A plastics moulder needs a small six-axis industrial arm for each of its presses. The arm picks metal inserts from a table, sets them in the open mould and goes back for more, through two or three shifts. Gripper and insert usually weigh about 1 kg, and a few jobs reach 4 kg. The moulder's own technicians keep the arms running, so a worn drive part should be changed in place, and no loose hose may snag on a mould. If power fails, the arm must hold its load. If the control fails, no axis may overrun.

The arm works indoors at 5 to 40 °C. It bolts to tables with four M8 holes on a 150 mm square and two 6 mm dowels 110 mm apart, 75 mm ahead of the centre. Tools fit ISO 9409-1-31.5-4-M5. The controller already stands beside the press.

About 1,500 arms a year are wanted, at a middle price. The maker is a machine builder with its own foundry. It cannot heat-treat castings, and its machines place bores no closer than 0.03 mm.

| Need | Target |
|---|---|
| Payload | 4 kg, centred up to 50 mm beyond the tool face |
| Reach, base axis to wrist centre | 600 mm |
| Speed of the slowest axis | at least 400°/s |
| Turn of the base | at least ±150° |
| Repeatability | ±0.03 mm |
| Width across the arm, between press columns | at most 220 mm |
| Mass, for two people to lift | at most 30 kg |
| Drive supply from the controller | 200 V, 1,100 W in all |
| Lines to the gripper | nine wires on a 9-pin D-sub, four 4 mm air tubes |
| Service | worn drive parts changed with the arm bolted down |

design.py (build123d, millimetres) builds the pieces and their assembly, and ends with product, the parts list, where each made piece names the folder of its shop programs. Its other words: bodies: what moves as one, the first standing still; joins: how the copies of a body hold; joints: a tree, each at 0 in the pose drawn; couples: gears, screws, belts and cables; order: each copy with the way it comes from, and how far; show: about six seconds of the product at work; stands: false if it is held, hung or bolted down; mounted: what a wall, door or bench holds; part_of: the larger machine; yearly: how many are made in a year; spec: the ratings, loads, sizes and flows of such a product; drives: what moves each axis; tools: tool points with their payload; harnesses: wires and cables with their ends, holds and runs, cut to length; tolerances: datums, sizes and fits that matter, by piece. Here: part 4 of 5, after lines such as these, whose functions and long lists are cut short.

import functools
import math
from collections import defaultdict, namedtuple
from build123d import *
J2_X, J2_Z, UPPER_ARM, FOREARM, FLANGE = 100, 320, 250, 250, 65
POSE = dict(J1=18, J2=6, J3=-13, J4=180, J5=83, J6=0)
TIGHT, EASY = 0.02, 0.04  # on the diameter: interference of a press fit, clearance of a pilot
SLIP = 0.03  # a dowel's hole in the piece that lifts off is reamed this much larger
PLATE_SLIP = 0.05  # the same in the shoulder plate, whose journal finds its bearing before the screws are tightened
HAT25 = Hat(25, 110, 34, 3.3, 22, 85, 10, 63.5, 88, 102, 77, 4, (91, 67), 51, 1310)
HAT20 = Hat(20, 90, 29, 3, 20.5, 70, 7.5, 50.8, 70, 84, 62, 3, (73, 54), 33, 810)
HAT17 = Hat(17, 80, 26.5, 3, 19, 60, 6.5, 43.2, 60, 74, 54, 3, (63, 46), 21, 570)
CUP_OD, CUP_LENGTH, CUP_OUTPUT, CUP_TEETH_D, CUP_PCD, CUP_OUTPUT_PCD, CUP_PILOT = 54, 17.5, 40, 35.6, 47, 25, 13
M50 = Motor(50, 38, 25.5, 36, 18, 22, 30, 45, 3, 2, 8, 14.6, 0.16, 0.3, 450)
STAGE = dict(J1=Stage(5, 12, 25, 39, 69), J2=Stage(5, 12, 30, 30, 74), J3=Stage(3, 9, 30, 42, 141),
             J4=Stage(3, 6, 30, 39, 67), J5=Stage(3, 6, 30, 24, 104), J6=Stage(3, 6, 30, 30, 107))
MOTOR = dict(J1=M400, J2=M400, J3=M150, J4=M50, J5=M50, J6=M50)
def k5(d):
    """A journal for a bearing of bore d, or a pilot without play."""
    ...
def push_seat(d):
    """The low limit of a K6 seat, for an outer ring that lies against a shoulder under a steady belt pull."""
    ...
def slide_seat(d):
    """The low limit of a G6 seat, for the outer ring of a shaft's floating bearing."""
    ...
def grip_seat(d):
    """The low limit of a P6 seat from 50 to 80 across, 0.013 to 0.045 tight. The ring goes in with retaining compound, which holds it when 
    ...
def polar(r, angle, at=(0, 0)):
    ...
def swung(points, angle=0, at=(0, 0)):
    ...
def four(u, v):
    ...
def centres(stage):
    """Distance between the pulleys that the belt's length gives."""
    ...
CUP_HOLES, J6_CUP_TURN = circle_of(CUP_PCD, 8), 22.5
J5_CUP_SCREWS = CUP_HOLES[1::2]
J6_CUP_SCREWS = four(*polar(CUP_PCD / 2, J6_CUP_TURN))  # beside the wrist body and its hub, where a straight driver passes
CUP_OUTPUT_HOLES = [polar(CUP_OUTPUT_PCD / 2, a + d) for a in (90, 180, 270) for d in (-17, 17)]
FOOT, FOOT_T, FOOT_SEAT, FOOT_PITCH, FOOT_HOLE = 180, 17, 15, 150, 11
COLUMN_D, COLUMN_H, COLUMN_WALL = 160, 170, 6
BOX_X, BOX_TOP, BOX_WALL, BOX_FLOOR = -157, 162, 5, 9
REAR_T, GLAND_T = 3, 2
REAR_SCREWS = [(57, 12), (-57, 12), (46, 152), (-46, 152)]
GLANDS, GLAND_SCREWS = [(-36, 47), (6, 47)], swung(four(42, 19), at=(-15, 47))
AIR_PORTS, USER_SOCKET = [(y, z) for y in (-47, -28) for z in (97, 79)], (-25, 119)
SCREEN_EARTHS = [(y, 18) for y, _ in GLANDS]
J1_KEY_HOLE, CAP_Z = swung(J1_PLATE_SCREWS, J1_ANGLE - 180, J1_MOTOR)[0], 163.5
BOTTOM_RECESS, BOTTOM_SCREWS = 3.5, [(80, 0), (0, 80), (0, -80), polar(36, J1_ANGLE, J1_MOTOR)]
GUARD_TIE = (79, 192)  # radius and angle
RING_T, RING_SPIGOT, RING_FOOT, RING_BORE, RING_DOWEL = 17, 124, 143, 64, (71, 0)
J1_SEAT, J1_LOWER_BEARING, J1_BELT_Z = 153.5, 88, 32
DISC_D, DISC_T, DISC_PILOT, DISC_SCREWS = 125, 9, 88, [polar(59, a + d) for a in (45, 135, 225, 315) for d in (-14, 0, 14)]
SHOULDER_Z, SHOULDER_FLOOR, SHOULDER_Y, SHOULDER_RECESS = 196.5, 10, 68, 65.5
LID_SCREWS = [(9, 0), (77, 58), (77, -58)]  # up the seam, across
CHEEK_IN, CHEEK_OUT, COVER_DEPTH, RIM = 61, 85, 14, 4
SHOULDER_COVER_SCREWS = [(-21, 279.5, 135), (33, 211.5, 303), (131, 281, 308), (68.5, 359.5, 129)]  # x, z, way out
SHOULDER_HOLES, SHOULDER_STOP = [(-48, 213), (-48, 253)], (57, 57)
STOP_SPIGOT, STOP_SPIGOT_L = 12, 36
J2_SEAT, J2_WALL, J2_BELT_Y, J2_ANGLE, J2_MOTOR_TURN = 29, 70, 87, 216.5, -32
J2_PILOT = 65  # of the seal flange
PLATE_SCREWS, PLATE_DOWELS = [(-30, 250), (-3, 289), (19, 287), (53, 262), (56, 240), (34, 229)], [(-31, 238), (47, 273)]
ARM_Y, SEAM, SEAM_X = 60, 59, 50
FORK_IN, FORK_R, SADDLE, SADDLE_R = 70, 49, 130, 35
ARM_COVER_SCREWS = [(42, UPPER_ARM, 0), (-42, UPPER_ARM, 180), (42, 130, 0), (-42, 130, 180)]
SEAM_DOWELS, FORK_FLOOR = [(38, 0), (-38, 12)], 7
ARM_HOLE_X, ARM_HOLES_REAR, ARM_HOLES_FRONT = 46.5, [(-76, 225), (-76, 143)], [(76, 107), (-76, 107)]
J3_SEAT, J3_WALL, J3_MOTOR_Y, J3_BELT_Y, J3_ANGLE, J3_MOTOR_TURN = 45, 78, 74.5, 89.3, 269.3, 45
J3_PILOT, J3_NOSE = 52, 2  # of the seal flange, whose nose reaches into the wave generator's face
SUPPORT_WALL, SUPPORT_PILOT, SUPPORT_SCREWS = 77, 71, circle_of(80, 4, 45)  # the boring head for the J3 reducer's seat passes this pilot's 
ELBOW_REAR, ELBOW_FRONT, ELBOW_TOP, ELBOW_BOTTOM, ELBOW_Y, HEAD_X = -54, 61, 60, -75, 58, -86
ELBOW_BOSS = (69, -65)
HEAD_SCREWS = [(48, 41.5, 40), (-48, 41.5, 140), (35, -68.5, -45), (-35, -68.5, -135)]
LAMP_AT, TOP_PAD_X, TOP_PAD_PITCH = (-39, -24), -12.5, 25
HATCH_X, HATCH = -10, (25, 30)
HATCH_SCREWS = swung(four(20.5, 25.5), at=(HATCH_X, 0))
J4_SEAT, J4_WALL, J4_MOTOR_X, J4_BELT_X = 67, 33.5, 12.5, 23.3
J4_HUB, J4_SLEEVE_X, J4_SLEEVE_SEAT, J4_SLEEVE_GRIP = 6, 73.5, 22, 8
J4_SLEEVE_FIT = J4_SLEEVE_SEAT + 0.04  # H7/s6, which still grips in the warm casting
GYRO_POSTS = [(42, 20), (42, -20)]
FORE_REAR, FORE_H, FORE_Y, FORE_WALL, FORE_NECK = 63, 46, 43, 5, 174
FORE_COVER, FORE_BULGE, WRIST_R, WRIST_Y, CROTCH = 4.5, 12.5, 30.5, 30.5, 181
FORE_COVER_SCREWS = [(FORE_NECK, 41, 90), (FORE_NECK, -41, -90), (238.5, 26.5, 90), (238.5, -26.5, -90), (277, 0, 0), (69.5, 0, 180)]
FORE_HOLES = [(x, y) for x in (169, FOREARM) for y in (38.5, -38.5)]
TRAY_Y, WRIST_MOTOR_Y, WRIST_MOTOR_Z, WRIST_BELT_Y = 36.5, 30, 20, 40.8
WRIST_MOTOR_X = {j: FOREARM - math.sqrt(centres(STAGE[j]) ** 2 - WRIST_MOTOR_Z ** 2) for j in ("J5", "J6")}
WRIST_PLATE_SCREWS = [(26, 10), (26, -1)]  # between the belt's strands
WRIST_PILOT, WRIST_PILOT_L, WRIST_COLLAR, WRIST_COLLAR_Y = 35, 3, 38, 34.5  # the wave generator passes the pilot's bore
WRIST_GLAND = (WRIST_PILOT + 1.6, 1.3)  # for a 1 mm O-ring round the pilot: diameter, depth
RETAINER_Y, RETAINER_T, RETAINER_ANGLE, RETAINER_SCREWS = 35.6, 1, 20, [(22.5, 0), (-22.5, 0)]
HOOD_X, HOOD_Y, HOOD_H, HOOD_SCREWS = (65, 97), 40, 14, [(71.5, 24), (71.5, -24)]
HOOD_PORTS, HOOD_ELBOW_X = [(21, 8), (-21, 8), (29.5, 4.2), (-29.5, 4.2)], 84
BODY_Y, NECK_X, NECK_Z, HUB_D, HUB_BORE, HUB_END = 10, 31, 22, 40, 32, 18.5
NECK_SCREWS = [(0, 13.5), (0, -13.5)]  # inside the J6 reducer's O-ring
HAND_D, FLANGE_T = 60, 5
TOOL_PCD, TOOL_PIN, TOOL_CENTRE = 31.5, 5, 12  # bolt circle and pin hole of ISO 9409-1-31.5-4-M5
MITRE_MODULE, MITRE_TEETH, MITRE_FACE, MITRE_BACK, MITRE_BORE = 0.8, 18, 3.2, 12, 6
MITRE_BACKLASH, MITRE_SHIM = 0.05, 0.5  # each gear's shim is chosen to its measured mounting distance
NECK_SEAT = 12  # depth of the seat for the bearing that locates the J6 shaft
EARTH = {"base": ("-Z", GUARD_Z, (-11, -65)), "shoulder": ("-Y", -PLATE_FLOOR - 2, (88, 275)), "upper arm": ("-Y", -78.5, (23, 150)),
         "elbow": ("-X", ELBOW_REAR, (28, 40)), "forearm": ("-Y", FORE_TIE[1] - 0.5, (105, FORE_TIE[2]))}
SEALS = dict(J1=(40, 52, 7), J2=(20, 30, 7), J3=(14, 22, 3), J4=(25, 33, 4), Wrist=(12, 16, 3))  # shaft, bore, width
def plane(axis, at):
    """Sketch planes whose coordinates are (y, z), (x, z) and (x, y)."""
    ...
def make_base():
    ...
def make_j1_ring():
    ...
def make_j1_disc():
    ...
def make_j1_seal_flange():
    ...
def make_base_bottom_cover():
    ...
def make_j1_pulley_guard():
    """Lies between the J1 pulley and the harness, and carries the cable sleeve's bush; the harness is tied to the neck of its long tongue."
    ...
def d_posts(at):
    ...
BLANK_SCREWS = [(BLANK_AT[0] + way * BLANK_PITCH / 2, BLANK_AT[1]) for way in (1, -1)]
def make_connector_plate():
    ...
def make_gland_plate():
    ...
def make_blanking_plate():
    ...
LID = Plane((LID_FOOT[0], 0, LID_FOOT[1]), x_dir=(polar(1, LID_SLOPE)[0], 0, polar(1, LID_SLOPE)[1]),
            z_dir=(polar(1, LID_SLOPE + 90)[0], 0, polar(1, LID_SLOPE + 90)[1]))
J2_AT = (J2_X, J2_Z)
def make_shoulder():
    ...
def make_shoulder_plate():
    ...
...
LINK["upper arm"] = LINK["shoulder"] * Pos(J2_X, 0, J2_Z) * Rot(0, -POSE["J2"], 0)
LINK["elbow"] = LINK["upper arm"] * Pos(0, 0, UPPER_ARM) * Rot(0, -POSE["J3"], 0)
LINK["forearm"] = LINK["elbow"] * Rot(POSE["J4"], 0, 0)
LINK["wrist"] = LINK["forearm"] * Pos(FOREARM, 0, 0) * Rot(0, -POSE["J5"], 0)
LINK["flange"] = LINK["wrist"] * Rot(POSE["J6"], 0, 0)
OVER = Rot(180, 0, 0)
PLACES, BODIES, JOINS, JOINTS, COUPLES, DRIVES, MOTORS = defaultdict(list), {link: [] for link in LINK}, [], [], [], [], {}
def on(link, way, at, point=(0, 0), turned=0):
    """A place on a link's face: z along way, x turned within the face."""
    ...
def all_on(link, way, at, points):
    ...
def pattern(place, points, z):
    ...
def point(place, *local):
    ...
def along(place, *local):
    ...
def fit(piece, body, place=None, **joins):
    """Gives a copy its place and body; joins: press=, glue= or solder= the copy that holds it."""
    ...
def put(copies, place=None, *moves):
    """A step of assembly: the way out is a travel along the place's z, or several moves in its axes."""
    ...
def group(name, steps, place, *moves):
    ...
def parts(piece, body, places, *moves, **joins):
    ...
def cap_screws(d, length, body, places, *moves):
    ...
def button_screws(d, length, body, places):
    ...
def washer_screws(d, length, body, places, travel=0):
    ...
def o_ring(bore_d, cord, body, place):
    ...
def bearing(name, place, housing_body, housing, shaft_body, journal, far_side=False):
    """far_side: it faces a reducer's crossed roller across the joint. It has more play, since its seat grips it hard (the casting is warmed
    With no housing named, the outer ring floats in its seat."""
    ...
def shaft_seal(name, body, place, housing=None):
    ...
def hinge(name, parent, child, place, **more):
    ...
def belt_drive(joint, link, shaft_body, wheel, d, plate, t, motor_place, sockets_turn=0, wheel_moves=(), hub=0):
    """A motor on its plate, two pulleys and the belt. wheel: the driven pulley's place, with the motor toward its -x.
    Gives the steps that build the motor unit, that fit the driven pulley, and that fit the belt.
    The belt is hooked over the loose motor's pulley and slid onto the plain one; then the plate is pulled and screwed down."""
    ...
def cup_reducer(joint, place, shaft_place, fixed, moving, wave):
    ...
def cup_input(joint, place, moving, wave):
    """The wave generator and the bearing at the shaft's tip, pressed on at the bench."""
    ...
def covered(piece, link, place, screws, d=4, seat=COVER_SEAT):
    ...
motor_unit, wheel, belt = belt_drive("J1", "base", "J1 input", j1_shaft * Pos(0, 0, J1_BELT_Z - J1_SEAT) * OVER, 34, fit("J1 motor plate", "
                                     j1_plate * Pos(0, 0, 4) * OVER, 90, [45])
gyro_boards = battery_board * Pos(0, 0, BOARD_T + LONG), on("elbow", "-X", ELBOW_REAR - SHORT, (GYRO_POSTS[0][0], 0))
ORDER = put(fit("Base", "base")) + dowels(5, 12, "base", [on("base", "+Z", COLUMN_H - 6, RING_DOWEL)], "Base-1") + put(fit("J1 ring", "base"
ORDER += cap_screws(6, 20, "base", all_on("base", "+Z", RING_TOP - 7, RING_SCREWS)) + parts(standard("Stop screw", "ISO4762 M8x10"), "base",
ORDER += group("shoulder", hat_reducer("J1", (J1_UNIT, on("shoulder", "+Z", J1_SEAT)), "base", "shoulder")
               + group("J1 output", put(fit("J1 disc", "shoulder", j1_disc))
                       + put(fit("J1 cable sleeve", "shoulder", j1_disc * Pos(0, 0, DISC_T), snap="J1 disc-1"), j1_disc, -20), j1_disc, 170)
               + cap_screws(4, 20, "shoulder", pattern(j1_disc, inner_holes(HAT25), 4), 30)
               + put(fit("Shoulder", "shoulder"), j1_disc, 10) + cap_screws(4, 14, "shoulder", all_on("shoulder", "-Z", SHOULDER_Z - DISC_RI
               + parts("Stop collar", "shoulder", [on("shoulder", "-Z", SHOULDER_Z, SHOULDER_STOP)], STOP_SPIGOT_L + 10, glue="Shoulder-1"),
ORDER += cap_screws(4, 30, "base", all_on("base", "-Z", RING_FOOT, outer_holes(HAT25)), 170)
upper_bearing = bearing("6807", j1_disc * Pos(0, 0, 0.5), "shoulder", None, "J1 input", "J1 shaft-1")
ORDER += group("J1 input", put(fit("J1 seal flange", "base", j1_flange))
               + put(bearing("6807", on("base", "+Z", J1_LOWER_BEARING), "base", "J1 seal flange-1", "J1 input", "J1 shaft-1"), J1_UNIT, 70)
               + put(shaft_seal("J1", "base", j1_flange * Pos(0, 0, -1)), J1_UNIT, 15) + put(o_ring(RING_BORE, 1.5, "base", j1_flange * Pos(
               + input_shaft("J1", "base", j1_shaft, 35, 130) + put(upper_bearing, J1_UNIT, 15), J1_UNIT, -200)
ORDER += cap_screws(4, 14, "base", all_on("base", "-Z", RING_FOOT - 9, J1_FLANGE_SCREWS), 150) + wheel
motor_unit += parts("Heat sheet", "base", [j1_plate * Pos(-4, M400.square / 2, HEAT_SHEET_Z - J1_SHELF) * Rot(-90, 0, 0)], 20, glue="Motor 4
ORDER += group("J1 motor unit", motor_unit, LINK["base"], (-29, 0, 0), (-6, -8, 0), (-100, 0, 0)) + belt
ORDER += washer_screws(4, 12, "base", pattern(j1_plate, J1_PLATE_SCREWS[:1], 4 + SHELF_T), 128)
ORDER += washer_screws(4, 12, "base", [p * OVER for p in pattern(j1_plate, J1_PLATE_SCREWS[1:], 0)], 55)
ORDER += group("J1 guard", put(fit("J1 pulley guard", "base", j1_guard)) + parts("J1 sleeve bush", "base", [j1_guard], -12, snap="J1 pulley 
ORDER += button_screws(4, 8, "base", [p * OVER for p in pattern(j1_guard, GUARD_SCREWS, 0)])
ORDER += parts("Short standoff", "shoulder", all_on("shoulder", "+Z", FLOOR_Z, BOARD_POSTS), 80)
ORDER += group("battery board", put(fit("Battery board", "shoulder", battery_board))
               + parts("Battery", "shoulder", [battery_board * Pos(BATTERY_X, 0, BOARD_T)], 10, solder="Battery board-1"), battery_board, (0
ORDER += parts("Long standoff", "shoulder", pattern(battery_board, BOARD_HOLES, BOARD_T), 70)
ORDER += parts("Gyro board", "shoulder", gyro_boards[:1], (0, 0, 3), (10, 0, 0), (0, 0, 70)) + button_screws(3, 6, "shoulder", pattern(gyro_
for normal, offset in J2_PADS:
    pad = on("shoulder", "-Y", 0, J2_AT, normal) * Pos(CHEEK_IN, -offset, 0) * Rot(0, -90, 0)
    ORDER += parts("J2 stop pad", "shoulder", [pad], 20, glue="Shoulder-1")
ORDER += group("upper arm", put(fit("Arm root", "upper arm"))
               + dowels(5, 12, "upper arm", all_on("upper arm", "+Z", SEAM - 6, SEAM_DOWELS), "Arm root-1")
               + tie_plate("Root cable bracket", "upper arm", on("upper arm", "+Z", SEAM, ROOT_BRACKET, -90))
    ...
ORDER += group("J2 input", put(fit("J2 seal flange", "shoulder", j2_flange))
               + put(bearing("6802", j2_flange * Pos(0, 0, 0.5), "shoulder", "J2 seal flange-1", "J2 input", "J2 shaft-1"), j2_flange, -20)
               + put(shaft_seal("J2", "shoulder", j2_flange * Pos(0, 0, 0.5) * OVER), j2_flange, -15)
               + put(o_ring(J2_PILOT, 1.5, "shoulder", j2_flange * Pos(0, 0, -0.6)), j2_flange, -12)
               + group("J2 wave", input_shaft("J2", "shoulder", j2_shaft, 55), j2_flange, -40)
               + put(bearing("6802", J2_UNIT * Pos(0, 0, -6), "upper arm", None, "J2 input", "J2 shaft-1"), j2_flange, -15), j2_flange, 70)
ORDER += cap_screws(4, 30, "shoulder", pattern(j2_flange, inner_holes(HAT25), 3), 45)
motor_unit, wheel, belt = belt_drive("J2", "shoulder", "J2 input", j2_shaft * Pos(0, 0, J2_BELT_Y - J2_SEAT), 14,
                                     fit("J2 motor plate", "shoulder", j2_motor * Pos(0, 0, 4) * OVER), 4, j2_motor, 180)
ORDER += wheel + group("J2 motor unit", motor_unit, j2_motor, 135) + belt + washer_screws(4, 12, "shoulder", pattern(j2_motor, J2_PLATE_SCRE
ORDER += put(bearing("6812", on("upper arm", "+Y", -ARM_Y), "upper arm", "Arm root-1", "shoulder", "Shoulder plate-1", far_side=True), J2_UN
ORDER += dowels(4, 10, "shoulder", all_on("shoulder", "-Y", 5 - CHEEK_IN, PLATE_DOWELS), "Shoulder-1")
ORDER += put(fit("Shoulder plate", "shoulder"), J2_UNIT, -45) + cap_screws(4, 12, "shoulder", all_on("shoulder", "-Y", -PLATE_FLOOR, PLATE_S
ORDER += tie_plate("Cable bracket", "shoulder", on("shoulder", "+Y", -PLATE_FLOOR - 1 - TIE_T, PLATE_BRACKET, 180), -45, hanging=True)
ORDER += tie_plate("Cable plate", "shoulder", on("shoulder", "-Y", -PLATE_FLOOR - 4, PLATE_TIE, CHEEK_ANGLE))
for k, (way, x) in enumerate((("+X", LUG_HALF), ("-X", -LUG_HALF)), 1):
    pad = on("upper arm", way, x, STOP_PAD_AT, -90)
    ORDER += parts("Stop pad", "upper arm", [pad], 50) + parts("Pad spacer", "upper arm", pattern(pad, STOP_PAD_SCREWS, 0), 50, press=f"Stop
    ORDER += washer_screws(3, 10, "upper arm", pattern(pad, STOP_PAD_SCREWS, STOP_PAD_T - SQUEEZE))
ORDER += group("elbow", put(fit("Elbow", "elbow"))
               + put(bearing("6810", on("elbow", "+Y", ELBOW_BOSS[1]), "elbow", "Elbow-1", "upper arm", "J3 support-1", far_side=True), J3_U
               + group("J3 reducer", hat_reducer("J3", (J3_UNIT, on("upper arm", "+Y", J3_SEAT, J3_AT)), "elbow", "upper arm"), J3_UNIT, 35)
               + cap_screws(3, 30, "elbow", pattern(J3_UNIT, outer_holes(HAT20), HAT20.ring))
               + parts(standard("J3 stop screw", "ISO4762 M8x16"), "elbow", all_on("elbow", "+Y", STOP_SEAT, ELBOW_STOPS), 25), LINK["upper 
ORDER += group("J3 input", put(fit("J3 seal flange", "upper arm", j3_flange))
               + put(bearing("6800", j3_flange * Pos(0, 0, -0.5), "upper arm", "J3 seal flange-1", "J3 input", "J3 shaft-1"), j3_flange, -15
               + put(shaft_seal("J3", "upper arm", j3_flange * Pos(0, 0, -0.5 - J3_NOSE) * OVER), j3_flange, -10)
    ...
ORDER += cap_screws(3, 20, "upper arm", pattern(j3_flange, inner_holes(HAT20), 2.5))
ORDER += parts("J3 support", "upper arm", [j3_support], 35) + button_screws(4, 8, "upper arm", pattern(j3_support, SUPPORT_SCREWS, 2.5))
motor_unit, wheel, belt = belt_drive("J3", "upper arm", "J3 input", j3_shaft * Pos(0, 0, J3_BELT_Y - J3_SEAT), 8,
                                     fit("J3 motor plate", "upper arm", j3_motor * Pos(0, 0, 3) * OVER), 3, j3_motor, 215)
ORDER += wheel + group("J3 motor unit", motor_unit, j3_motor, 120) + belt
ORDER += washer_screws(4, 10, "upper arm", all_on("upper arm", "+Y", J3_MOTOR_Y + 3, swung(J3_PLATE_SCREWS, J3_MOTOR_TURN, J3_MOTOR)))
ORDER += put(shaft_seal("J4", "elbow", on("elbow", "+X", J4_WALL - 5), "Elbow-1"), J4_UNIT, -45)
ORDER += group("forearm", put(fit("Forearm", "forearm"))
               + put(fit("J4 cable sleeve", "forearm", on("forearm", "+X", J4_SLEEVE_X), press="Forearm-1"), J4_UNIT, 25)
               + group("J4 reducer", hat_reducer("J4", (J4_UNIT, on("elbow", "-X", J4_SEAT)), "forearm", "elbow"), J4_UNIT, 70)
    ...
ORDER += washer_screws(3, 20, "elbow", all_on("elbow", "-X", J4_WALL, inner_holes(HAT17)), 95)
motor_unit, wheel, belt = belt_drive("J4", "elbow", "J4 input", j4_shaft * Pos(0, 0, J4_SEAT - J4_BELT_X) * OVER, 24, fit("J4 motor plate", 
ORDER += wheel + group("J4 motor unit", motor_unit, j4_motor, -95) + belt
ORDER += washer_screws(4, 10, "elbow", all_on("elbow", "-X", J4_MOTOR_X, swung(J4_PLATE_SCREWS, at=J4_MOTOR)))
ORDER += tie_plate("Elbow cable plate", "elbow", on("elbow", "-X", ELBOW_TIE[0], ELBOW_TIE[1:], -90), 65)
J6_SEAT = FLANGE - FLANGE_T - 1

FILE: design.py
J5_UNIT, J6_UNIT, j6_housing = on("forearm", "+Y", BODY_Y, J5_AT), on("wrist", "-X", J6_SEAT, turned=J6_CUP_TURN), on("wrist", "+X", NECK_X, turned=90)
belt_slope = {j: math.degrees(math.asin(WRIST_MOTOR_Z / centres(STAGE[j]))) for j in WRIST_MOTOR_X}
j5_shaft, cross_shaft = on("forearm", "+Y", BODY_Y, J5_AT, -belt_slope["J5"]), on("forearm", "-Y", 0, J5_AT, belt_slope["J6"])
mesh = 180 / MITRE_TEETH + POSE["J5"] - belt_slope["J6"]  # a tooth of one mitre gear stands in a gap of the other
j6_shaft, tool_flange, band = on("wrist", "-X", J6_SEAT, turned=mesh), on("flange", "+X", FLANGE, turned=-90), on("forearm", "+Y", -WRIST_Y, J5_AT)
gears = [fit("Mitre gear", "J6 input", on("wrist", "+X", 0, turned=mesh), press="J6 shaft-1"), fit("Mitre gear", "cross shaft", cross_shaft, press="Cross shaft-1")]
shims = [fit("Mitre shim", "J6 input", on("wrist", "+X", MITRE_BACK)), fit("Mitre shim", "cross shaft", cross_shaft * Pos(0, 0, MITRE_BACK))]
j5_wave, j6_wave = (fit(f"{CUP[joint]} wave generator", f"{joint} input", place, press=f"{joint} shaft-1") for joint, place in (("J5", j5_shaft), ("J6", j6_shaft)))
ORDER += group("wrist", put(fit("Wrist body", "wrist"))
               + put(bearing("688", on("wrist", "+X", NECK_X - NECK_SEAT), "wrist", "Wrist body-1", "J6 input", "J6 shaft-1"), j6_housing, 20)
               + put(fit("J6 housing", "wrist", j6_housing), j6_housing, 40) + cap_screws(5, 12, "wrist", all_on("wrist", "+X", J6_SEAT - CUP_LENGTH - 6, NECK_SCREWS), 40)
               + group("J6 input", put(fit("J6 shaft", "J6 input", j6_shaft)) + cup_input("J6", j6_shaft, "flange", j6_wave), j6_housing, 60)
               + put(fit("Mitre spacer", "J6 input", on("wrist", "+X", MITRE_BACK + MITRE_SHIM)), LINK["wrist"], (-15, 0, 0), (0, -35, 0))
               + [step for copy in (shims[0], gears[0]) for step in put(copy, LINK["wrist"], (-8.5, 0, 0), (0, -35, 0))]
               + group("J6 reducer", cup_reducer("J6", (J6_UNIT, on("flange", "-X", J6_SEAT, turned=-90)), j6_shaft, "wrist", "flange", j6_wave), j6_housing, 25)
               + cap_screws(3, 12, "wrist", all_on("wrist", "-X", NECK_X + 4.5, J6_CUP_SCREWS), 80)
               + put(fit("Tool flange", "flange", tool_flange), tool_flange, 10) + cap_screws(3, 8, "flange", pattern(tool_flange, CUP_OUTPUT_HOLES, -3.2))
               + group("J5 reducer", cup_reducer("J5", (J5_UNIT, on("wrist", "+Y", BODY_Y)), j5_shaft, "forearm", "wrist", j5_wave), J5_UNIT, 25)
               + cap_screws(3, 10, "wrist", all_on("wrist", "-Y", BODY_Y - 4, CUP_OUTPUT_HOLES), 40)
               + parts(standard("Grease plug", "ISO4026 M5x6"), "wrist", [on("wrist", "+Z", WRIST_R - 0.5)], 10)
               + put(fit("J5 gear housing", "forearm", on("forearm", "-Y", WRIST_Y, J5_AT)), J5_UNIT, 25)
               + group("J5 support", put(fit("J5 bearing housing", "forearm", band))
                       + put(bearing("6808", on("wrist", "+Y", -HUB_END), "forearm", "J5 bearing housing-1", "wrist", "Wrist body-1", far_side=True), J5_UNIT, 15), J5_UNIT, -25)
               + [step for way in (1, -1) for step in put(o_ring(WRIST_PILOT, 1, "forearm", on("forearm", "+Y", way * (WRIST_Y - WRIST_GLAND[1] + 0.5), J5_AT)), J5_UNIT, 8 * way)],
               LINK["forearm"], (75, 0, 0))
# The cross shaft runs in the forearm's bearings, on the J5 axis; its turn is counted from the wrist, and the controller adds J5's share
hinge("cross shaft", "wrist", "cross shaft", cross_shaft * Pos(0, 0, 20))
COUPLES.append({"follows": "cross shaft", "drive": "J6 input", "ratio": 1, "between": gears[::-1]})
for joint, way, name, shaft_body, shaft_name, place in (("J5", 1, "+Y", "J5 input", "J5 shaft", j5_shaft), ("J6", -1, "-Y", "cross shaft", "Cross shaft", cross_shaft)):
    cheek = on("forearm", name, way * TRAY_Y, J5_AT, -way * belt_slope[joint])
    motor_place = on("forearm", name, way * WRIST_MOTOR_Y, (WRIST_MOTOR_X[joint], way * WRIST_MOTOR_Z))
    inner = cheek * Pos(0, 0, WRIST_Y - TRAY_Y)
    housing = fit("Wrist seal housing", "forearm", inner)
    steps = (put(housing) + put(shaft_seal("Wrist", "forearm", inner * OVER, housing), cheek, -10)
             + put(bearing("6800", inner, "forearm", housing, shaft_body, f"{shaft_name}-1"), cheek, 12) + put(fit(shaft_name, shaft_body, place), cheek, -25))
    if joint == "J5":
        steps += cup_input(joint, place, "wrist", j5_wave)
    else:
        steps += put(bearing("688", place * Pos(0, 0, 19.5), "forearm", None, shaft_body, f"{shaft_name}-1"), cheek, -25) + put(shims[1], cheek, -15) + put(gears[1], cheek, -15)
    motor_unit, wheel, belt = belt_drive(joint, "forearm", shaft_body, cheek * Pos(0, 0, WRIST_BELT_Y - TRAY_Y), 8, fit("Wrist motor plate", "forearm", motor_place), 3, motor_place, 180)
    motor_unit += parts("Heat sheet", "forearm", [motor_place * Pos(0, -M50.square / 2, -M50.stator / 2) * Rot(90, 0, 0)], 20, glue=DRIVES[-1]["by"][0])
    retainer = on("forearm", name, way * RETAINER_Y, J5_AT, -way * RETAINER_ANGLE)
    ORDER += group(shaft_body, steps + parts("Bearing retainer", "forearm", [retainer], 15) + wheel, cheek, 45)
    ORDER += cap_screws(3, 12 if joint == "J5" else 10, "forearm", all_on("forearm", name, way * (TRAY_Y - 3), swung(J5_CUP_SCREWS, at=J5_AT)), 25)
    ORDER += button_screws(3, 5, "forearm", pattern(retainer, RETAINER_SCREWS, RETAINER_T)) + group(f"{joint} motor unit", motor_unit, motor_place, 95)
    ORDER += belt + washer_screws(4, 12, "forearm", pattern(motor_place, WRIST_PLATE_SCREWS, 3))
DRIVES[-1]["with"] = "J5"

# ------------------------------------------------------------------ boards, lamp and sockets
ORDER += parts("Short standoff", "elbow", all_on("elbow", "-X", ELBOW_REAR, GYRO_POSTS), 10)
ORDER += parts("Gyro board", "elbow", gyro_boards[1:], 20) + button_screws(3, 6, "elbow", pattern(gyro_boards[1], BOARD_HOLES, BOARD_T))
# Each link that carries a motor has an earth screw; x is the way its wire leaves.
EARTHS = {link: on(link, *face, turned) for (link, face), turned in zip(EARTH.items(), (150, 160, -90, -90, 80))}
for link, earth in EARTHS.items():
    ORDER += parts("Earth screw", link, [earth * Pos(0, 0, 0.8)], 45)
lamp, hood = on("elbow", "+Z", ELBOW_TOP + 1, LAMP_AT), on("forearm", "+Z", FORE_H)
ORDER += put([fit("Lamp body", "elbow", lamp), fit("Lamp lens", "elbow", lamp)], lamp, 25)


def user_socket(link, place):
    return parts("User socket", link, [place], 12) + parts("Socket post", link, pattern(place, d_posts((0, 0)), 1), 12)


rear_socket, hood_socket = on("base", "-X", BOX_X - REAR_T, USER_SOCKET, 180), on("forearm", "+X", HOOD_X[1], (0, FORE_H + HOOD_H / 2))
rear_ports, glands = all_on("base", "-X", BOX_X - REAR_T, AIR_PORTS), all_on("base", "-X", BOX_X - REAR_T - GLAND_T, GLANDS)
screen_earths = all_on("base", "+X", BOX_X, SCREEN_EARTHS)
hose_elbows = all_on("forearm", "-Z", FORE_H, [(HOOD_ELBOW_X, y) for y, _ in HOOD_PORTS])
ORDER += group("rear panel", put(fit("Connector plate", "base", on("base", "+X", BOX_X - REAR_T)))
               + parts("Gland plate", "base", [on("base", "+X", BOX_X - REAR_T - GLAND_T)], -10) + button_screws(3, 6, "base", all_on("base", "-X", BOX_X - REAR_T - GLAND_T, GLAND_SCREWS))
               + parts("Blanking plate", "base", [on("base", "+X", BOX_X - REAR_T - 1.5)], -10) + button_screws(3, 6, "base", all_on("base", "-X", BOX_X - REAR_T - 1.5, BLANK_SCREWS))
               + parts("Cable gland", "base", glands, 15) + parts("Gland nut", "base", all_on("base", "+X", BOX_X - REAR_T, GLANDS), 15)
               + parts("Bulkhead union", "base", rear_ports, 15) + parts("Bulkhead nut", "base", all_on("base", "+X", BOX_X, AIR_PORTS), 15)
               + parts("Earth screw", "base", [earth * Pos(0, 0, 0.8) for earth in screen_earths], 15) + user_socket("base", rear_socket), rear_socket, 25)
ORDER += button_screws(4, 8, "base", all_on("base", "-X", BOX_X - REAR_T, REAR_SCREWS))
ORDER += group("user plate", put(fit("User plate", "forearm", hood)) + user_socket("forearm", hood_socket)
               + [step for place in hose_elbows for step in put([fit(piece, "forearm", place) for piece in ("Hose elbow", "Hose elbow screw")], place, 10)]
               + parts("Push-in fitting", "forearm", all_on("forearm", "+X", HOOD_X[1], swung(HOOD_PORTS, at=(0, FORE_H))), 12), hood, 25)
ORDER += cap_screws(3, 6, "forearm", pattern(hood, HOOD_SCREWS, 2), 22)

# ------------------------------------------------------------------ covers, fittings and foot bolts
ORDER += covered("Shoulder cover right", "shoulder", on("shoulder", "-Y", -CHEEK_OUT), SHOULDER_COVER_SCREWS)
ORDER += covered("Shoulder cover left", "shoulder", on("shoulder", "+Y", CHEEK_OUT), [(x, -z) for x, z, _ in SHOULDER_COVER_SCREWS])
ORDER += covered("Top cover", "shoulder", LINK["shoulder"] * LID.location, LID_SCREWS)
ORDER += covered("Head cover", "elbow", on("elbow", "-X", ELBOW_REAR, turned=180), HEAD_SCREWS)
for way, name in ((-1, "-Y"), (1, "+Y")):
    ORDER += covered("Arm cover", "upper arm", on("upper arm", name, way * CHEEK_OUT, turned=90 + 90 * way), ARM_COVER_SCREWS)
    ORDER += covered("Forearm cover", "forearm", on("forearm", name, way * FORE_Y), FORE_COVER_SCREWS, 3, 2)
hatch = on("elbow", "-Z", ELBOW_BOTTOM + 1, (HATCH_X, 0))
ORDER += parts("Elbow bottom cover", "elbow", [hatch], (0, 0, 4), (-100, 0, 0)) + button_screws(3, 6, "elbow", all_on("elbow", "-Z", ELBOW_BOTTOM - 0.5, HATCH_SCREWS))
ORDER += parts("Base bottom cover", "base", [on("base", "+Z", BOTTOM_RECESS - 1.5)], -10) + button_screws(3, 6, "base", all_on("base", "-Z", BOTTOM_RECESS - 1.5, BOTTOM_SCREWS))
ORDER += parts("Key hole cap", "base", [on("base", "+Z", CAP_Z, J1_KEY_HOLE)], (0, 0, 10), (-30, 0, 0), snap="Base-1")
ORDER += parts("User plug", "base", [rear_socket * Pos(0, 0, 6)], 15)
for piece, link, places, t in (("Tie mount", "upper arm", [on("upper arm", "-X", -ARM_HOLE_X, p, 90) for p in ARM_HOLES_REAR], 2),
                               ("Black tie mount", "forearm", [on("forearm", "+Z", FORE_H, FORE_HOLES[0])], 2),
                               ("P-clip", "shoulder", [on("shoulder", "-Y", -SHOULDER_Y, SHOULDER_HOLES[1], 130)], 2.4)):
    ORDER += parts(piece, link, places, 15) + button_screws(4, 8 if t > 2 else 6, link, [p * Pos(0, 0, t) for p in places])
FEET = four(FOOT_PITCH / 2, FOOT_PITCH / 2)
buy("Foot bolt", "socket cap screw M8, class 12.9, as long as the table asks", "alloy steel", "blackened steel", 17,
    threads(MIDDLE, 8, 0, -FOOT_T, True), hosted=True)  # drawn down to the table's face
for pair in (FEET[:2], FEET[2:]):
    for piece, z in (("Foot washer", FOOT_SEAT), ("Foot bolt", FOOT_SEAT + 2)):
        ORDER += parts(piece, "base", all_on("base", "+Z", z, pair), (0, 0, 35), (0, pair[0][1], 0))

# ================================================================== wiring
# The drives, fuses, brake outputs with their diodes, and the two-channel stop circuit, which cuts motor power and lets the brakes fall in, are in the controller's cabinet.
# Power cable:  200 V three-phase from each drive to its motor (U, V, W, PE): J1 and J2 2.6 A (7.8 A peak), J3 1.2 A (3.6), J4 to J6 0.6 A (1.8);
#               24 V, 0.3 A from each brake output; 24 V, 17 mA to the lamp while the motors are on; an earth core to each link that carries a motor.
# Signal cable: 5 V (0.1 A each) and an RS-485 pair to each of the six encoders and both gyro boards. Every pair is twisted and screened all the way:
#               an encoder's screen has its own pin in each plug, and a gyro's screen, round its pair and its supply, is its 0 V return.
# The overall screen of each of these two cables has a drain wire to an earth screw on the connector plate.
# Battery board: 3.6 V, 30 uA to each encoder. Nine user wires (30 V, 1 A) and four air tubes (0.59 MPa) run from the base to the forearm.
# The arm's harness unplugs behind the rear panel and under the user plate: both come away, and the J1 and J4 belts go on over its ends.
# Its ties are closed with every joint in the middle of its range, so that it twists equally each way.
INLINE = {"power 1": ("Micro-Fit 2x12", "base", (-147, 0, 100), (0, 0, 1)), "power 2": ("Micro-Fit 2x10", "base", (-135, 0, 100), (0, 0, 1)),
          "signal 1": ("DF11 20", "base", (-147, 39, 100), (0, 0, 1)), "signal 2": ("DF11 18", "base", (-135, 39, 100), (0, 0, 1)),
          "user base": ("DF11 10", "base", (-126, -38, 136), (1, 0, 0)), "user arm": ("DF11 10", "forearm", (98, 0, 31), (1, 0, 0))}
ENDS, WIRES, CABLES, HARNESSES, CORES = {}, [], [], [], defaultdict(list)


def at(link, *local):
    return point(LINK[link], *local)


def node(link, local, way, **more):
    return {"at": at(link, *local), "along": along(LINK[link], *way), **more}


def end(copy, by, place, local=(0, 0, 0), out=(0, 0, 1), row=(0, 1, 0), **more):
    return {"on": copy, "by": by, "at": point(place, *local), "out": along(place, *out), "row": along(place, *row), **more}


def inline(name, lead, **more):
    """Adds the arm's half of a plug pair, and gives the lead's half."""
    by, link, local, way = INLINE[name]
    ENDS[name], other = ({"by": by, "body": link, "at": at(link, *local), "out": along(LINK[link], *(sign * v for v in way)), "row": along(LINK[link], 0, 1, 0),
                          "mates": f"{mate}.{name}"} for sign, mate in ((1, lead), (-1, "Arm")))
    return {name: other | more}


def core(plug, net, size, colour, amps):
    """A core of one of the controller's cables; gives its pin in the plug pair."""
    CORES[plug].append((net, f"{plug}.{len(CORES[plug]) + 1}", size, colour, amps))
    return str(len(CORES[plug]))


def feed(plug, net, to, size, colour, amps):
    """A core, and its wire from the plug pair onward."""
    WIRES.append([net, f"{plug}.{core(plug, net, size, colour, amps)}", to, f"{size} flex {colour}", amps])

def screened(plug, to, d, cores):
    """Cores, and their thin screened cable from the plug pair onward: (net, pin at the far end, colour, amps), the screen last."""
    CABLES.append({"kind": f"{len(cores) - 1}x0.05 screened twisted robot cable", "d": d, "from": plug, "to": to,
                   "cores": [[net, core(plug, net.split(">")[0], "AWG28", colour, amps), str(pin), colour, amps] for net, pin, colour, amps in cores]})


for k, (joint, (encoder, place)) in enumerate(MOTORS.items()):
    size, amps = {400: ("AWG22", 2.6), 150: ("AWG26", 1.2), 50: ("AWG26", 0.6)}[MOTOR[joint].watts]
    power, signal = f"power {1 + k // 4}", f"signal {1 + k // 4}"
    for name, plug, mouth in zip(("motor", "encoder"), ("Micro-Fit 2x3", "JST PH 7"), motor_sockets(MOTOR[joint])):
        ENDS[f"{joint} {name}"] = end(encoder, plug, place, mouth, (1, 0, 0), keyed="its joint's label")
    for pin, (net, colour) in enumerate((("U", "red"), ("V", "white"), ("W", "black"), ("PE", "green-yellow")), 1):
        feed(power, f"{joint}_{net}", f"{joint} motor.{pin}", size, colour, amps * (net != "PE"))
    for pin, net in ((5, "BRAKE_24V"), (6, "BRAKE_0V")):
        feed(power, f"{joint}_{net}", f"{joint} motor.{pin}", "AWG28", "yellow", 0.3)
    for pin, net, colour in ((1, "5V", "red"), (2, "0V", "black")):
        feed(signal, f"{joint}_{net}", f"{joint} encoder.{pin}", "AWG28", colour, 0.1)
    screened(signal, f"{joint} encoder", 2.1, [(f"{joint}_A", 3, "blue", 0.02), (f"{joint}_B", 4, "violet", 0.02), (f"{joint}_SCREEN", 7, "grey", 0)])
    WIRES += [["VBAT", f"battery.{2 * k + 1}", f"{joint} encoder.5", "AWG28 flex orange", 0.001], ["GND", f"battery.{2 * k + 2}", f"{joint} encoder.6", "AWG28 flex brown", 0.001]]
ENDS["battery"] = {"board": "Battery board-1", "ref": "J1"}
for k in (1, 2):
    ENDS[f"gyro {k}"] = {"board": f"Gyro board-{k}", "ref": "J1"}
    screened("signal 2", f"gyro {k}", 2.3, [(f"GYRO{k}_5V>+5V", 1, "red", 0.02), (f"GYRO{k}_A>A", 3, "blue", 0.02), (f"GYRO{k}_B>B", 4, "violet", 0.02), (f"GYRO{k}_SCREEN>GND", 2, "grey", 0.02)])
ENDS["lamp"] = end("Lamp body-1", "solder", lamp, (0, 0, -14), (0, 0, -1), pitch=4)
feed("power 2", "LAMP_24V", "lamp.1", "AWG28", "orange", 0.02)
feed("power 2", "LAMP_0V", "lamp.2", "AWG28", "grey", 0.02)
for k, (link, earth) in enumerate(EARTHS.items(), 1):
    ENDS[f"{link} earth"] = end(f"Earth screw-{k}", "ring M4", earth, out=(1, 0, 0), row=(0, 0, 1))
    feed("power 2", "PE", f"{link} earth.1", "AWG18" if link == "base" else "AWG22", "green-yellow", 0)
for k, (port, elbow) in enumerate(zip(rear_ports, hose_elbows), 1):
    ENDS[f"air base {k}"] = end(f"Bulkhead union-{k}", "fitting", port, (0, 0, -10), (0, 0, -1))
    ENDS[f"air arm {k}"] = end(f"Hose elbow-{k}", "fitting", elbow, (ELBOW_REACH, 0, ELBOW_DROP), (1, 0, 0))
    CABLES.append({"kind": "PU hose 4x2.5", "d": 4, "from": f"air base {k}", "to": f"air arm {k}"})

# The controller's two cables, from where they lie on the table.
for k, (name, tails) in enumerate({"Power cable": {"power 1": 78, "power 2": 76}, "Signal cable": {"signal 1": 76, "signal 2": 78}}.items()):
    cores = list(enumerate([one for plug in tails for one in CORES[plug]] + [("PE", "screen.1", "AWG20", "green", 0)], 1))
    ends = {"controller": {"by": "open", "at": [BOX_X - 230, GLANDS[k][0], 7.5], "out": [1, 0, 0]}, "strip": {"by": "strip", "at": point(glands[k], 0, 0, -13), "along": [1, 0, 0]},
            "screen": end(f"Earth screw-{len(EARTHS) + k + 1}", "ring M4", screen_earths[k], out=(1, 0, 0), row=(0, 0, 1), fitted_in_place=True)}
    for plug in tails:
        ends |= inline(plug, name, fitted_in_place=True)
    HARNESSES.append({"name": name, "after": "@rear panel", "ends": ends, "holds": {"gland": {"by": f"Cable gland-{k + 1}", "at": point(glands[k], 0, 0, 18), "along": [1, 0, 0]}},
                      "runs": [["controller", 216, "gland", 31, "strip"], ["strip", 54, "screen"], *[["strip", length, plug] for plug, length in tails.items()]],
                      "wires": [[net, f"strip.{n}", pin, f"{size} flex {colour}", amps] for n, (net, pin, size, colour, amps) in cores],
                      "cables": [{"kind": f"{len(cores) - 1}x0.14 screened robot cable", "d": 14, "from": "controller", "to": "strip",  # a hybrid of the cores below, the screen last
                                  "cores": [[net, str(n), str(n), f"{colour} {size}", amps] for n, (net, _, size, colour, amps) in cores]}]})
CUPS = [(2.77 * (k - 2), 1.42) for k in range(5)] + [(2.77 * (k - 1.5), -1.42) for k in range(4)]
USER_PINS = range(1, len(CUPS) + 1)
WIRES += [[f"USER{n}", f"user base.{n}", f"user arm.{n}", "AWG26 flex grey", 1] for n in USER_PINS]
for k, (name, plug, place, after, length) in enumerate((("Base user lead", "user base", rear_socket, "@rear panel", 38), ("Arm user lead", "user arm", hood_socket, "@user plate", 38)), 1):
    cups = end(f"User socket-{k}", "solder", place, (0, 0, -4), (0, 0, -1), (1, 0, 0), pins={str(n): point(place, *cup, -4) for n, cup in zip(USER_PINS, CUPS)})
    HARNESSES.append({"name": name, "after": after, "ends": {"socket": cups} | inline(plug, name), "runs": [["socket", length, plug]],
                      "wires": [[f"USER{n}", f"socket.{n}", f"{plug}.{n}", "AWG26 flex grey", 1] for n in USER_PINS]})

HOLDS = {
    "base upper": node("base", (-112, -42, 112), (0, 0, -1)),
    "base air": node("base", (-114, -42, 66), (0, 0, -1)),
    "base lower": node("base", (-108, -44, 30), (0.55, 0.25, -0.8)),
    "base tie": node("base", (*polar(*GUARD_TIE), 14.4), (0.64, 0.77, 0), tie="J1 pulley guard-1"),
    "shoulder tie": node("shoulder", (-3.1, -63, 221), (0, -1, 0), tie="Cable bracket-1"),
    "shoulder": node("shoulder", (-28, -45, 256), (-0.6, 0.8, 0)),
    "cheek tie": node("shoulder", (30.5, -79.5, 264.4), (0.78, 0, 0.62), tie="Cable plate-1"),
    "root tie": node("upper arm", (0, -41.7, 69.9), (0, *polar(1, 180 - ROOT_LEAN)), tie="Root cable bracket-1"),
    "elbow tie": node("elbow", (-7, 0, 23.5), (0, 1, 0), tie="Elbow cable plate-1"),
    "elbow": node("elbow", (-48, 28, 14), (-0.3, 0, -1)),
    "forearm tie": node("forearm", (96, -2.9, 1.5), (1, 0, 0), tie="Long cable plate-1"),
}
# From its tie in the elbow the harness winds round the J4 axis and through a wide loop in the head, then runs forward along the axis.
J4_COIL = [(-6, 19, 14), (-4, 21, -6), (-2, 2, -18), (-8, -32, -20), (-36, -47, -12), (-66, -38, -4), (-76, -8, 10), (-66, 21, 22), (-38, 29, 20), (-12, 10, 4)]
RUNS = [
    *[[name, length, at("base", -126, -28, 142), "base upper"] for name, length in (("power 1", 98), ("power 2", 92), ("signal 1", 142), ("signal 2", 134))],
    ["base earth", 108, at("base", -42, -52, 10), at("base", -80, -56, 15), "base lower"], ["cheek tie", 60, "shoulder earth"], ["root tie", 86, at("upper arm", 10, -62, 102), "upper arm earth"],
    ["forearm tie", 38, "forearm earth"],
    ["J1 motor", 46, "base upper"], ["J1 encoder", 58, "base upper"], ["user base", 32, "base upper"], ["base upper", 48, "base air", 38, "base lower"],
    *[[f"air base {k}", length, "base air"] for k, length in enumerate((54, 40, 56, 43), 1)],
    ["base lower", 46, "base tie"],
    ["base tie", 340, at("base", -52, 6, 15), at("base", -24, 9, 14), at("base", -3, 2, 15), at("base", 1, 0, 35), at("base", 0, 0, 120), at("shoulder", 0, 2, 195), at("shoulder", -2, -22, 214.5), "shoulder tie"],
    ["shoulder tie", 73, at("shoulder", 4, -84, 232), "cheek tie"], ["shoulder tie", 84, at("shoulder", -8, -79, 245), "shoulder"],
    *[["shoulder", length, name] for name, length in (("J2 motor", 54), ("battery", 62), ("gyro 1", 58))],
    ["shoulder", 78, at("shoulder", -46, -32, 260), at("shoulder", -46, -33, 278), at("shoulder", -32, -36, 281), "J2 encoder"],
    ["cheek tie", 234, at("shoulder", 78, -80, 302), at("upper arm", 0, -50, -4), at("upper arm", 0, -22, 8), at("upper arm", 0, -15, 36), "root tie"],
    ["root tie", 80, "J3 motor"], ["root tie", 76, "J3 encoder"],
    ["root tie", 288, at("upper arm", 0, -70, 103), at("upper arm", 0, -86, 140), at("upper arm", 0, -87.5, 225), at("elbow", 0, -66, 0), at("elbow", -4, -40, 8), "elbow tie"],
    ["elbow tie", 418, *[at("elbow", *p) for p in J4_COIL], *[at("elbow", x, 0, 0) for x in (20, 48, 75)], "forearm tie"],
    ["elbow tie", 76, at("elbow", -14, 24, 33), at("elbow", -38, 30, 30), "elbow"],
    *[["elbow", length, name] for name, length in (("J4 motor", 56), ("J4 encoder", 60), ("lamp", 70), ("gyro 2", 86), ("elbow earth", 22))],
    *[["forearm tie", length, name] for name, length in (("J5 motor", 46), ("J5 encoder", 58), ("J6 motor", 50), ("J6 encoder", 70), ("user arm", 56))],
    *[["forearm tie", length, f"air arm {k}"] for k, length in enumerate((68, 66, 74, 70), 1)],
]
GUARDS = {("cheek tie", "root tie"): "grey spiral", ("root tie", "elbow tie"): "grey spiral", ("elbow tie", "forearm tie"): "grey braid"}
RUNS = [{"via": run, "cover": GUARDS[run[0], run[-1]]} if (run[0], run[-1]) in GUARDS else run for run in RUNS]
HARNESSES.insert(0, {"name": "Arm", "after": "Lamp body-1", "ends": ENDS, "holds": HOLDS, "runs": RUNS, "wires": WIRES, "cables": CABLES})


# ================================================================== close tolerances
def tolerances(datums, *features):
    return {"general": "ISO 2768-mK", "datums": datums, "features": [f for some in features for f in some]}


def fits(axis, at, points, d, size="H7", position=0):
    """Bores, or with a small letter journals and pilots; the band lies on the size as drawn."""
    return [{"at": list(plane(axis, at).from_local_coords(tuple(p))), "d": round(d, 3), "size": size, "position": position or (0.04 if d > 100 else 0.03),
             "ra": 1.6 if size == "H7" else 0.8} for p in points]


def in_line(axis, at, *rounds, position=0):
    """Fits on one axis: (place along it, diameter, band)."""
    return [f for place, d, size in rounds for f in fits(axis, place, [at], d, size, position or IN_LINE)]


def turned(face, *rounds, more=(), position=0):
    """A turned piece: a point (radius, z) on the face that it seats on, then its fits, of which the first is its register."""
    z, d, _ = rounds[0]
    return tolerances([[0, *face], [0, round(d / 2, 4), z]], in_line("Z", (0, 0), *rounds, position=position), more)


def ground(name):
    """A shaft: journals and press fits js5 about their size, the seats of hubs and the seal's track h6."""
    outside = shaft_outside(name)
    rounds = [((a + b) / 2, d, "js5" if d % 0.5 else "h6") for (d, a), (_, b) in zip(outside[::2], outside[1::2])]
    journals = [[0, round(d / 2, 4), z] for z, d, _ in rounds if d == k5(round(d))]
    return tolerances(journals, in_line("Z", (0, 0), *rounds))


IN_LINE = 0.03  # of seats and journals on one axis, and of the dowel holes that are reamed in one set-up with them
LINE_BORED = 0.03  # of a circular spline's seat and its seal flange's, which are bored without moving the table, and of that flange's own fits
MILLED = 0.04  # of a journal that an end mill finishes
TOLERANCES = {
    "Base": tolerances([[85, 40, 0], [RING_SPIGOT / 2, 0, COLUMN_H - 5]], fits("Z", COLUMN_H - 5, MIDDLE, RING_SPIGOT), fits("Z", COLUMN_H - 3, [RING_DOWEL], 5)),
    "J1 ring": turned((75, COLUMN_H), (COLUMN_H, HAT25.od, "H7"), (J1_SEAT - 5, RING_BORE, "H7"), (COLUMN_H - 5, RING_SPIGOT - 2 * EASY, "h7"),
                      more=fits("Z", COLUMN_H + 3, [RING_DOWEL], 5 + SLIP)),
    "J1 disc": turned((30, 0), (-1.5, HAT25.spline_od, "H6"), (4, slide_seat(47), "H6"), (DISC_T + 1.5, DISC_PILOT - 2 * EASY, "h7")),
    "J1 seal flange": turned((38, 0), (3, RING_BORE - EASY, "h6"), (J1_LOWER_BEARING - RING_FOOT + 4, push_seat(47), "H6"), (3, SEALS["J1"][1], "H7")),
    "Shoulder": tolerances([[J2_X, J2_SEAT + HAT25.length, J2_Z + 38], [J2_X, CHEEK_IN + 1.2, J2_Z + HAT25.spline_od / 2], [0, 55, SHOULDER_Z]],
                           fits("Y", CHEEK_IN + 1.2, [J2_AT], HAT25.spline_od, "H6", LINE_BORED), fits("Y", J2_WALL - 4, [J2_AT], J2_PILOT, "H6", LINE_BORED),
                           fits("Y", 3 - CHEEK_IN, PLATE_DOWELS, 4, position=IN_LINE), fits("Z", SHOULDER_Z + 3, MIDDLE, DISC_PILOT, position=0.05),
                           fits("Z", SHOULDER_Z + 10, [SHOULDER_STOP], STOP_SPIGOT, position=0.1)),
    "Shoulder plate": tolerances([[30, -CHEEK_IN, 240], [J2_X + 30, -55, J2_Z]], in_line("Y", J2_AT, (-55, 60 - EASY, "h7"), position=MILLED),
                                 fits("Y", -3 - CHEEK_IN, PLATE_DOWELS, 4 + PLATE_SLIP, position=IN_LINE)),
    "Stop collar": turned((7, 0), (-10, STOP_SPIGOT - SLIP, "h8")),
    "J2 seal flange": tolerances([[0, 38, 0], [0, k5(J2_PILOT) / 2, -3]], fits("Z", -3, MIDDLE, k5(J2_PILOT), "js6", LINE_BORED),
                                 fits("Z", 3, MIDDLE, push_seat(24), "H6", LINE_BORED), fits("Z", -3, MIDDLE, SEALS["J2"][1])),
    "Arm root": tolerances([[0, J2_SEAT, 30], [HAT25.od / 2, 45, 0]], in_line("Y", (0, 0), (45, HAT25.od, "H7"), (J2_SEAT - 3, slide_seat(24), "H6"), (5 - ARM_Y, grip_seat(78), "H6")),
                           fits("Z", SEAM - 3, SEAM_DOWELS, 5)),
    "Arm fork": tolerances([[0, J3_SEAT + HAT20.length, UPPER_ARM + 31], [0, FORK_IN + 2.5, UPPER_ARM + HAT20.spline_od / 2], [38, 20, SEAM]],
                           fits("Y", FORK_IN + 2.5, [J3_AT], HAT20.spline_od, "H6", LINE_BORED), fits("Y", J3_WALL - 2.5, [J3_AT], J3_PILOT, "H6", LINE_BORED),
                           in_line("Y", J3_AT, (-74, SUPPORT_PILOT, "H7")), fits("Z", SEAM + 3, SEAM_DOWELS, 5 + SLIP)),
    "J3 seal flange": tolerances([[0, 31, 0], [0, k5(J3_PILOT) / 2, -2]], fits("Z", -2, MIDDLE, k5(J3_PILOT), "js6", LINE_BORED),
                                 fits("Z", 2, MIDDLE, push_seat(19), "H6", LINE_BORED), fits("Z", -4, MIDDLE, SEALS["J3"][1])),
    "J3 support": turned((40, 0), (-3, SUPPORT_PILOT - EASY, "h6"), (-15, 50 - EASY, "h6")),
    "Elbow": tolerances([[0, J3_SEAT, 25], [HAT20.od / 2, 55, 0]], in_line("Y", (0, 0), (55, HAT20.od, "H7"), (J3_SEAT - 3, slide_seat(19), "H6"), (ELBOW_BOSS[1] + 4, grip_seat(65), "H6")),
                        in_line("X", (0, 0), (J4_SEAT - HAT17.length + 1.5, HAT17.spline_od, "H6"), (J4_WALL + 3, slide_seat(37), "H6"), (J4_WALL - 3, SEALS["J4"][1], "H7"))),
    "Forearm": tolerances([[J4_SEAT, 0, 28], [FORE_REAR + 2, 0, HAT17.od / 2]], in_line("Y", J5_AT, *[(way * (WRIST_Y + 2), WRIST_PILOT, "H7") for way in (1, -1)]),
                          in_line("X", (0, 0), (FORE_REAR + 2, HAT17.od, "H7"), (J4_SEAT + 2.5, slide_seat(37), "H6"), (J4_SLEEVE_X + 4, J4_SLEEVE_SEAT, "H7"))),
    "J4 cable sleeve": turned((11.4, 0), (4, J4_SLEEVE_FIT, "js6")),
    "Wrist seal housing": turned((18.2, WRIST_COLLAR_Y - WRIST_Y), (0, WRIST_PILOT - SLIP, "js6"), (2.5, push_seat(19), "H6"), (-1.5, SEALS["Wrist"][1], "H7")),
    "Wrist body": tolerances([[0, BODY_Y, 18], [0, BODY_Y + 0.3, (CUP_PILOT - EASY) / 2]], in_line("Y", (0, 0), (BODY_Y + 0.3, CUP_PILOT - EASY, "js7"), (3 - HUB_END, HUB_D - EASY, "js7")),
                             fits("X", NECK_X - 6, MIDDLE, 16)),
    "J5 bearing housing": turned((27, 0), (2.5, WRIST_PILOT, "H6"), (16, grip_seat(52), "H6"), (8, slide_seat(16), "H6")),
    "J5 gear housing": turned((27, 0), (10, CUP_OD, "H6"), (2.2, WRIST_PILOT, "H6")),
    "J6 housing": turned((20, 0), (20, CUP_OD, "H6"), (-3, 16 - EASY, "js6")),
    "Tool flange": tolerances([[25, 0, 0], [TOOL_CENTRE / 2, 0, -1.5]], fits("Z", -1.5, MIDDLE, TOOL_CENTRE), fits("Z", -3, [(TOOL_PCD / 2, 0)], TOOL_PIN),
                              fits("Z", -2.5, MIDDLE, HAND_D, "h7"), fits("Z", -FLANGE_T - 1.2, MIDDLE, CUP_PILOT - EASY, "js7")),
    **{f"{name.capitalize()} shaft": ground(name) for name in SHAFTS},
}


def copies(name, piece):
    return [place * piece for place in PLACES[name]]


if __name__ == "__main__":
    assembly = Compound(children=[
        *copies("Base", make_base()),  # Base
        *copies("Shoulder", make_shoulder()),  # Shoulder
        *copies("Shoulder plate", make_shoulder_plate()),  # Shoulder plate
        *copies("Arm root", make_arm_root()),  # Arm root
        *copies("Arm fork", make_arm_fork()),  # Arm fork
        *copies("Elbow", make_elbow()),  # Elbow
        *copies("Forearm", make_forearm()),  # Forearm
        *copies("User plate", make_user_plate()),  # User plate
        *copies("Shoulder cover left", make_shoulder_cover_left()),  # Shoulder cover left
        *copies("Shoulder cover right", make_shoulder_cover_right()),  # Shoulder cover right
        *copies("Arm cover", make_arm_cover()),  # Arm cover
        *copies("Forearm cover", make_forearm_cover()),  # Forearm cover
        *copies("Top cover", make_top_cover()),  # Top cover
        *copies("Head cover", make_head_cover()),  # Head cover
        *copies("J1 ring", make_j1_ring()),  # J1 ring
        *copies("J1 disc", make_j1_disc()),  # J1 disc
        *copies("J6 housing", make_j6_housing()),  # J6 housing
        *copies("Tool flange", make_tool_flange()),  # Tool flange
        *copies("Stop collar", make_stop_collar()),  # Stop collar
        *copies("J1 seal flange", make_j1_seal_flange()),  # J1 seal flange
        *copies("J2 seal flange", make_j2_seal_flange()),  # J2 seal flange
        *copies("J3 seal flange", make_j3_seal_flange()),  # J3 seal flange
        *copies("J3 support", make_j3_support()),  # J3 support
        *copies("Wrist body", make_wrist_body()),  # Wrist body
        *copies("J5 gear housing", make_j5_gear_housing()),  # J5 gear housing
        *copies("J5 bearing housing", make_j5_bearing_housing()),  # J5 bearing housing
        *copies("Wrist seal housing", make_wrist_seal_housing()),  # Wrist seal housing
        *copies("J1 shaft", make_j1_shaft()),  # J1 shaft
        *copies("J2 shaft", make_j2_shaft()),  # J2 shaft
        *copies("J3 shaft", make_j3_shaft()),  # J3 shaft
        *copies("J4 shaft", make_j4_shaft()),  # J4 shaft
        *copies("J5 shaft", make_j5_shaft()),  # J5 shaft
        *copies("J6 shaft", make_j6_shaft()),  # J6 shaft

        *copies("Cross shaft", make_cross_shaft()),  # Cross shaft
        *copies("J1 cable sleeve", make_j1_cable_sleeve()),  # J1 cable sleeve
        *copies("J1 sleeve bush", make_j1_sleeve_bush()),  # J1 sleeve bush
        *copies("J1 pulley guard", make_j1_pulley_guard()),  # J1 pulley guard
        *copies("J4 cable sleeve", make_j4_cable_sleeve()),  # J4 cable sleeve
        *copies("J1 motor plate", make_j1_motor_plate()),  # J1 motor plate
        *copies("J2 motor plate", make_j2_motor_plate()),  # J2 motor plate
        *copies("J3 motor plate", make_j3_motor_plate()),  # J3 motor plate
        *copies("J4 motor plate", make_j4_motor_plate()),  # J4 motor plate
        *copies("Wrist motor plate", make_wrist_motor_plate()),  # Wrist motor plate
        *copies("Cable plate", make_cable_plate()),  # Cable plate
        *copies("Long cable plate", make_long_cable_plate()),  # Long cable plate
        *copies("Elbow cable plate", make_elbow_cable_plate()),  # Elbow cable plate
        *copies("Cable bracket", make_cable_bracket()),  # Cable bracket
        *copies("Root cable bracket", make_root_cable_bracket()),  # Root cable bracket
        *copies("Base bottom cover", make_base_bottom_cover()),  # Base bottom cover
        *copies("Connector plate", make_connector_plate()),  # Connector plate
        *copies("Gland plate", make_gland_plate()),  # Gland plate
        *copies("Blanking plate", make_blanking_plate()),  # Blanking plate
        *copies("Bearing retainer", make_bearing_retainer()),  # Bearing retainer
        *copies("Elbow bottom cover", make_elbow_bottom_cover()),  # Elbow bottom cover
        *copies("Stop pad", make_stop_pad()),  # Stop pad
        *copies("J2 stop pad", make_j2_stop_pad()),  # J2 stop pad
        *copies("J5 bumper", make_j5_bumper()),  # J5 bumper
        *copies("Battery board", make_battery_board()),  # Battery board
        *copies("Gyro board", make_gyro_board()),  # Gyro board
        *copies("Battery", make_battery()),  # Battery
        *copies("Bearing 686 inner ring", make_inner_ring("686")),  # Bearing 686 inner ring
        *copies("Bearing 686 outer ring", make_outer_ring("686")),  # Bearing 686 outer ring
        *copies("Bearing 688 inner ring", make_inner_ring("688")),  # Bearing 688 inner ring
        *copies("Bearing 688 outer ring", make_outer_ring("688")),  # Bearing 688 outer ring
        *copies("Bearing 6800 inner ring", make_inner_ring("6800")),  # Bearing 6800 inner ring
        *copies("Bearing 6800 outer ring", make_outer_ring("6800")),  # Bearing 6800 outer ring
        *copies("Bearing 6802 inner ring", make_inner_ring("6802")),  # Bearing 6802 inner ring
        *copies("Bearing 6802 outer ring", make_outer_ring("6802")),  # Bearing 6802 outer ring
        *copies("Bearing 6805 inner ring", make_inner_ring("6805")),  # Bearing 6805 inner ring
        *copies("Bearing 6805 outer ring", make_outer_ring("6805")),  # Bearing 6805 outer ring
        *copies("Bearing 6807 inner ring", make_inner_ring("6807")),  # Bearing 6807 inner ring
        *copies("Bearing 6807 outer ring", make_outer_ring("6807")),  # Bearing 6807 outer ring
        *copies("Bearing 6808 inner ring", make_inner_ring("6808")),  # Bearing 6808 inner ring
        *copies("Bearing 6808 outer ring", make_outer_ring("6808")),  # Bearing 6808 outer ring
        *copies("Bearing 6810 inner ring", make_inner_ring("6810")),  # Bearing 6810 inner ring
        *copies("Bearing 6810 outer ring", make_outer_ring("6810")),  # Bearing 6810 outer ring
        *copies("Bearing 6812 inner ring", make_inner_ring("6812")),  # Bearing 6812 inner ring
        *copies("Bearing 6812 outer ring", make_outer_ring("6812")),  # Bearing 6812 outer ring
        *copies("Black tie mount", make_tie_mount()),  # Black tie mount
        *copies("Bulkhead nut", make_bulkhead_nut()),  # Bulkhead nut
        *copies("Bulkhead union", make_bulkhead_union()),  # Bulkhead union
        *copies("Bumper spacer", make_bumper_spacer()),  # Bumper spacer
        *copies("Button screw M3x5", make_button_screw(3, 5)),  # Button screw M3x5
        *copies("Button screw M3x6", make_button_screw(3, 6)),  # Button screw M3x6
        *copies("Button screw M4x6", make_button_screw(4, 6)),  # Button screw M4x6
        *copies("Button screw M4x8", make_button_screw(4, 8)),  # Button screw M4x8
        *copies("Cable gland", make_gland()),  # Cable gland
        *copies("Cap screw M3x6", make_cap_screw(3, 6)),  # Cap screw M3x6
        *copies("Cap screw M3x8", make_cap_screw(3, 8)),  # Cap screw M3x8
        *copies("Cap screw M3x10", make_cap_screw(3, 10)),  # Cap screw M3x10
        *copies("Cap screw M3x12", make_cap_screw(3, 12)),  # Cap screw M3x12
        *copies("Cap screw M3x20", make_cap_screw(3, 20)),  # Cap screw M3x20
        *copies("Cap screw M3x25", make_cap_screw(3, 25)),  # Cap screw M3x25
        *copies("Cap screw M3x30", make_cap_screw(3, 30)),  # Cap screw M3x30
        *copies("Cap screw M4x10", make_cap_screw(4, 10)),  # Cap screw M4x10
        *copies("Cap screw M4x12", make_cap_screw(4, 12)),  # Cap screw M4x12
        *copies("Cap screw M4x14", make_cap_screw(4, 14)),  # Cap screw M4x14
        *copies("Cap screw M4x20", make_cap_screw(4, 20)),  # Cap screw M4x20
        *copies("Cap screw M4x30", make_cap_screw(4, 30)),  # Cap screw M4x30
        *copies("Cap screw M5x12", make_cap_screw(5, 12)),  # Cap screw M5x12
        *copies("Cap screw M6x20", make_cap_screw(6, 20)),  # Cap screw M6x20
        *copies("Dowel 4x10", make_dowel(4, 10)),  # Dowel 4x10
        *copies("Dowel 5x12", make_dowel(5, 12)),  # Dowel 5x12
        *copies("Earth screw", make_washer_screw(4, 8)),  # Earth screw
        *copies("Foot bolt", make_cap_screw(8, FOOT_T)),  # Foot bolt
        *copies("Foot washer", make_foot_washer()),  # Foot washer
        *copies("Gland nut", make_gland_nut()),  # Gland nut
        *copies("Grease plug", make_set_screw(5, 6)),  # Grease plug
        *copies("Heat sheet", make_heat_sheet()),  # Heat sheet
        *copies("Hose elbow", make_hose_elbow()),  # Hose elbow
        *copies("Hose elbow screw", make_hose_elbow_screw()),  # Hose elbow screw
        *copies("J1 belt", make_belt(STAGE["J1"])),  # J1 belt
        *copies("J1 shaft seal", make_shaft_seal(*SEALS["J1"])),  # J1 shaft seal
        *copies("J1 wave generator", make_wave_generator("J1")),  # J1 wave generator
        *copies("J2 belt", make_belt(STAGE["J2"])),  # J2 belt
        *copies("J2 shaft seal", make_shaft_seal(*SEALS["J2"])),  # J2 shaft seal
        *copies("J2 wave generator", make_wave_generator("J2")),  # J2 wave generator
        *copies("J3 belt", make_belt(STAGE["J3"])),  # J3 belt
        *copies("J3 shaft seal", make_shaft_seal(*SEALS["J3"])),  # J3 shaft seal
        *copies("J3 stop screw", make_cap_screw(8, 16)),  # J3 stop screw
        *copies("J3 wave generator", make_wave_generator("J3")),  # J3 wave generator
        *copies("J4 belt", make_belt(STAGE["J4"])),  # J4 belt
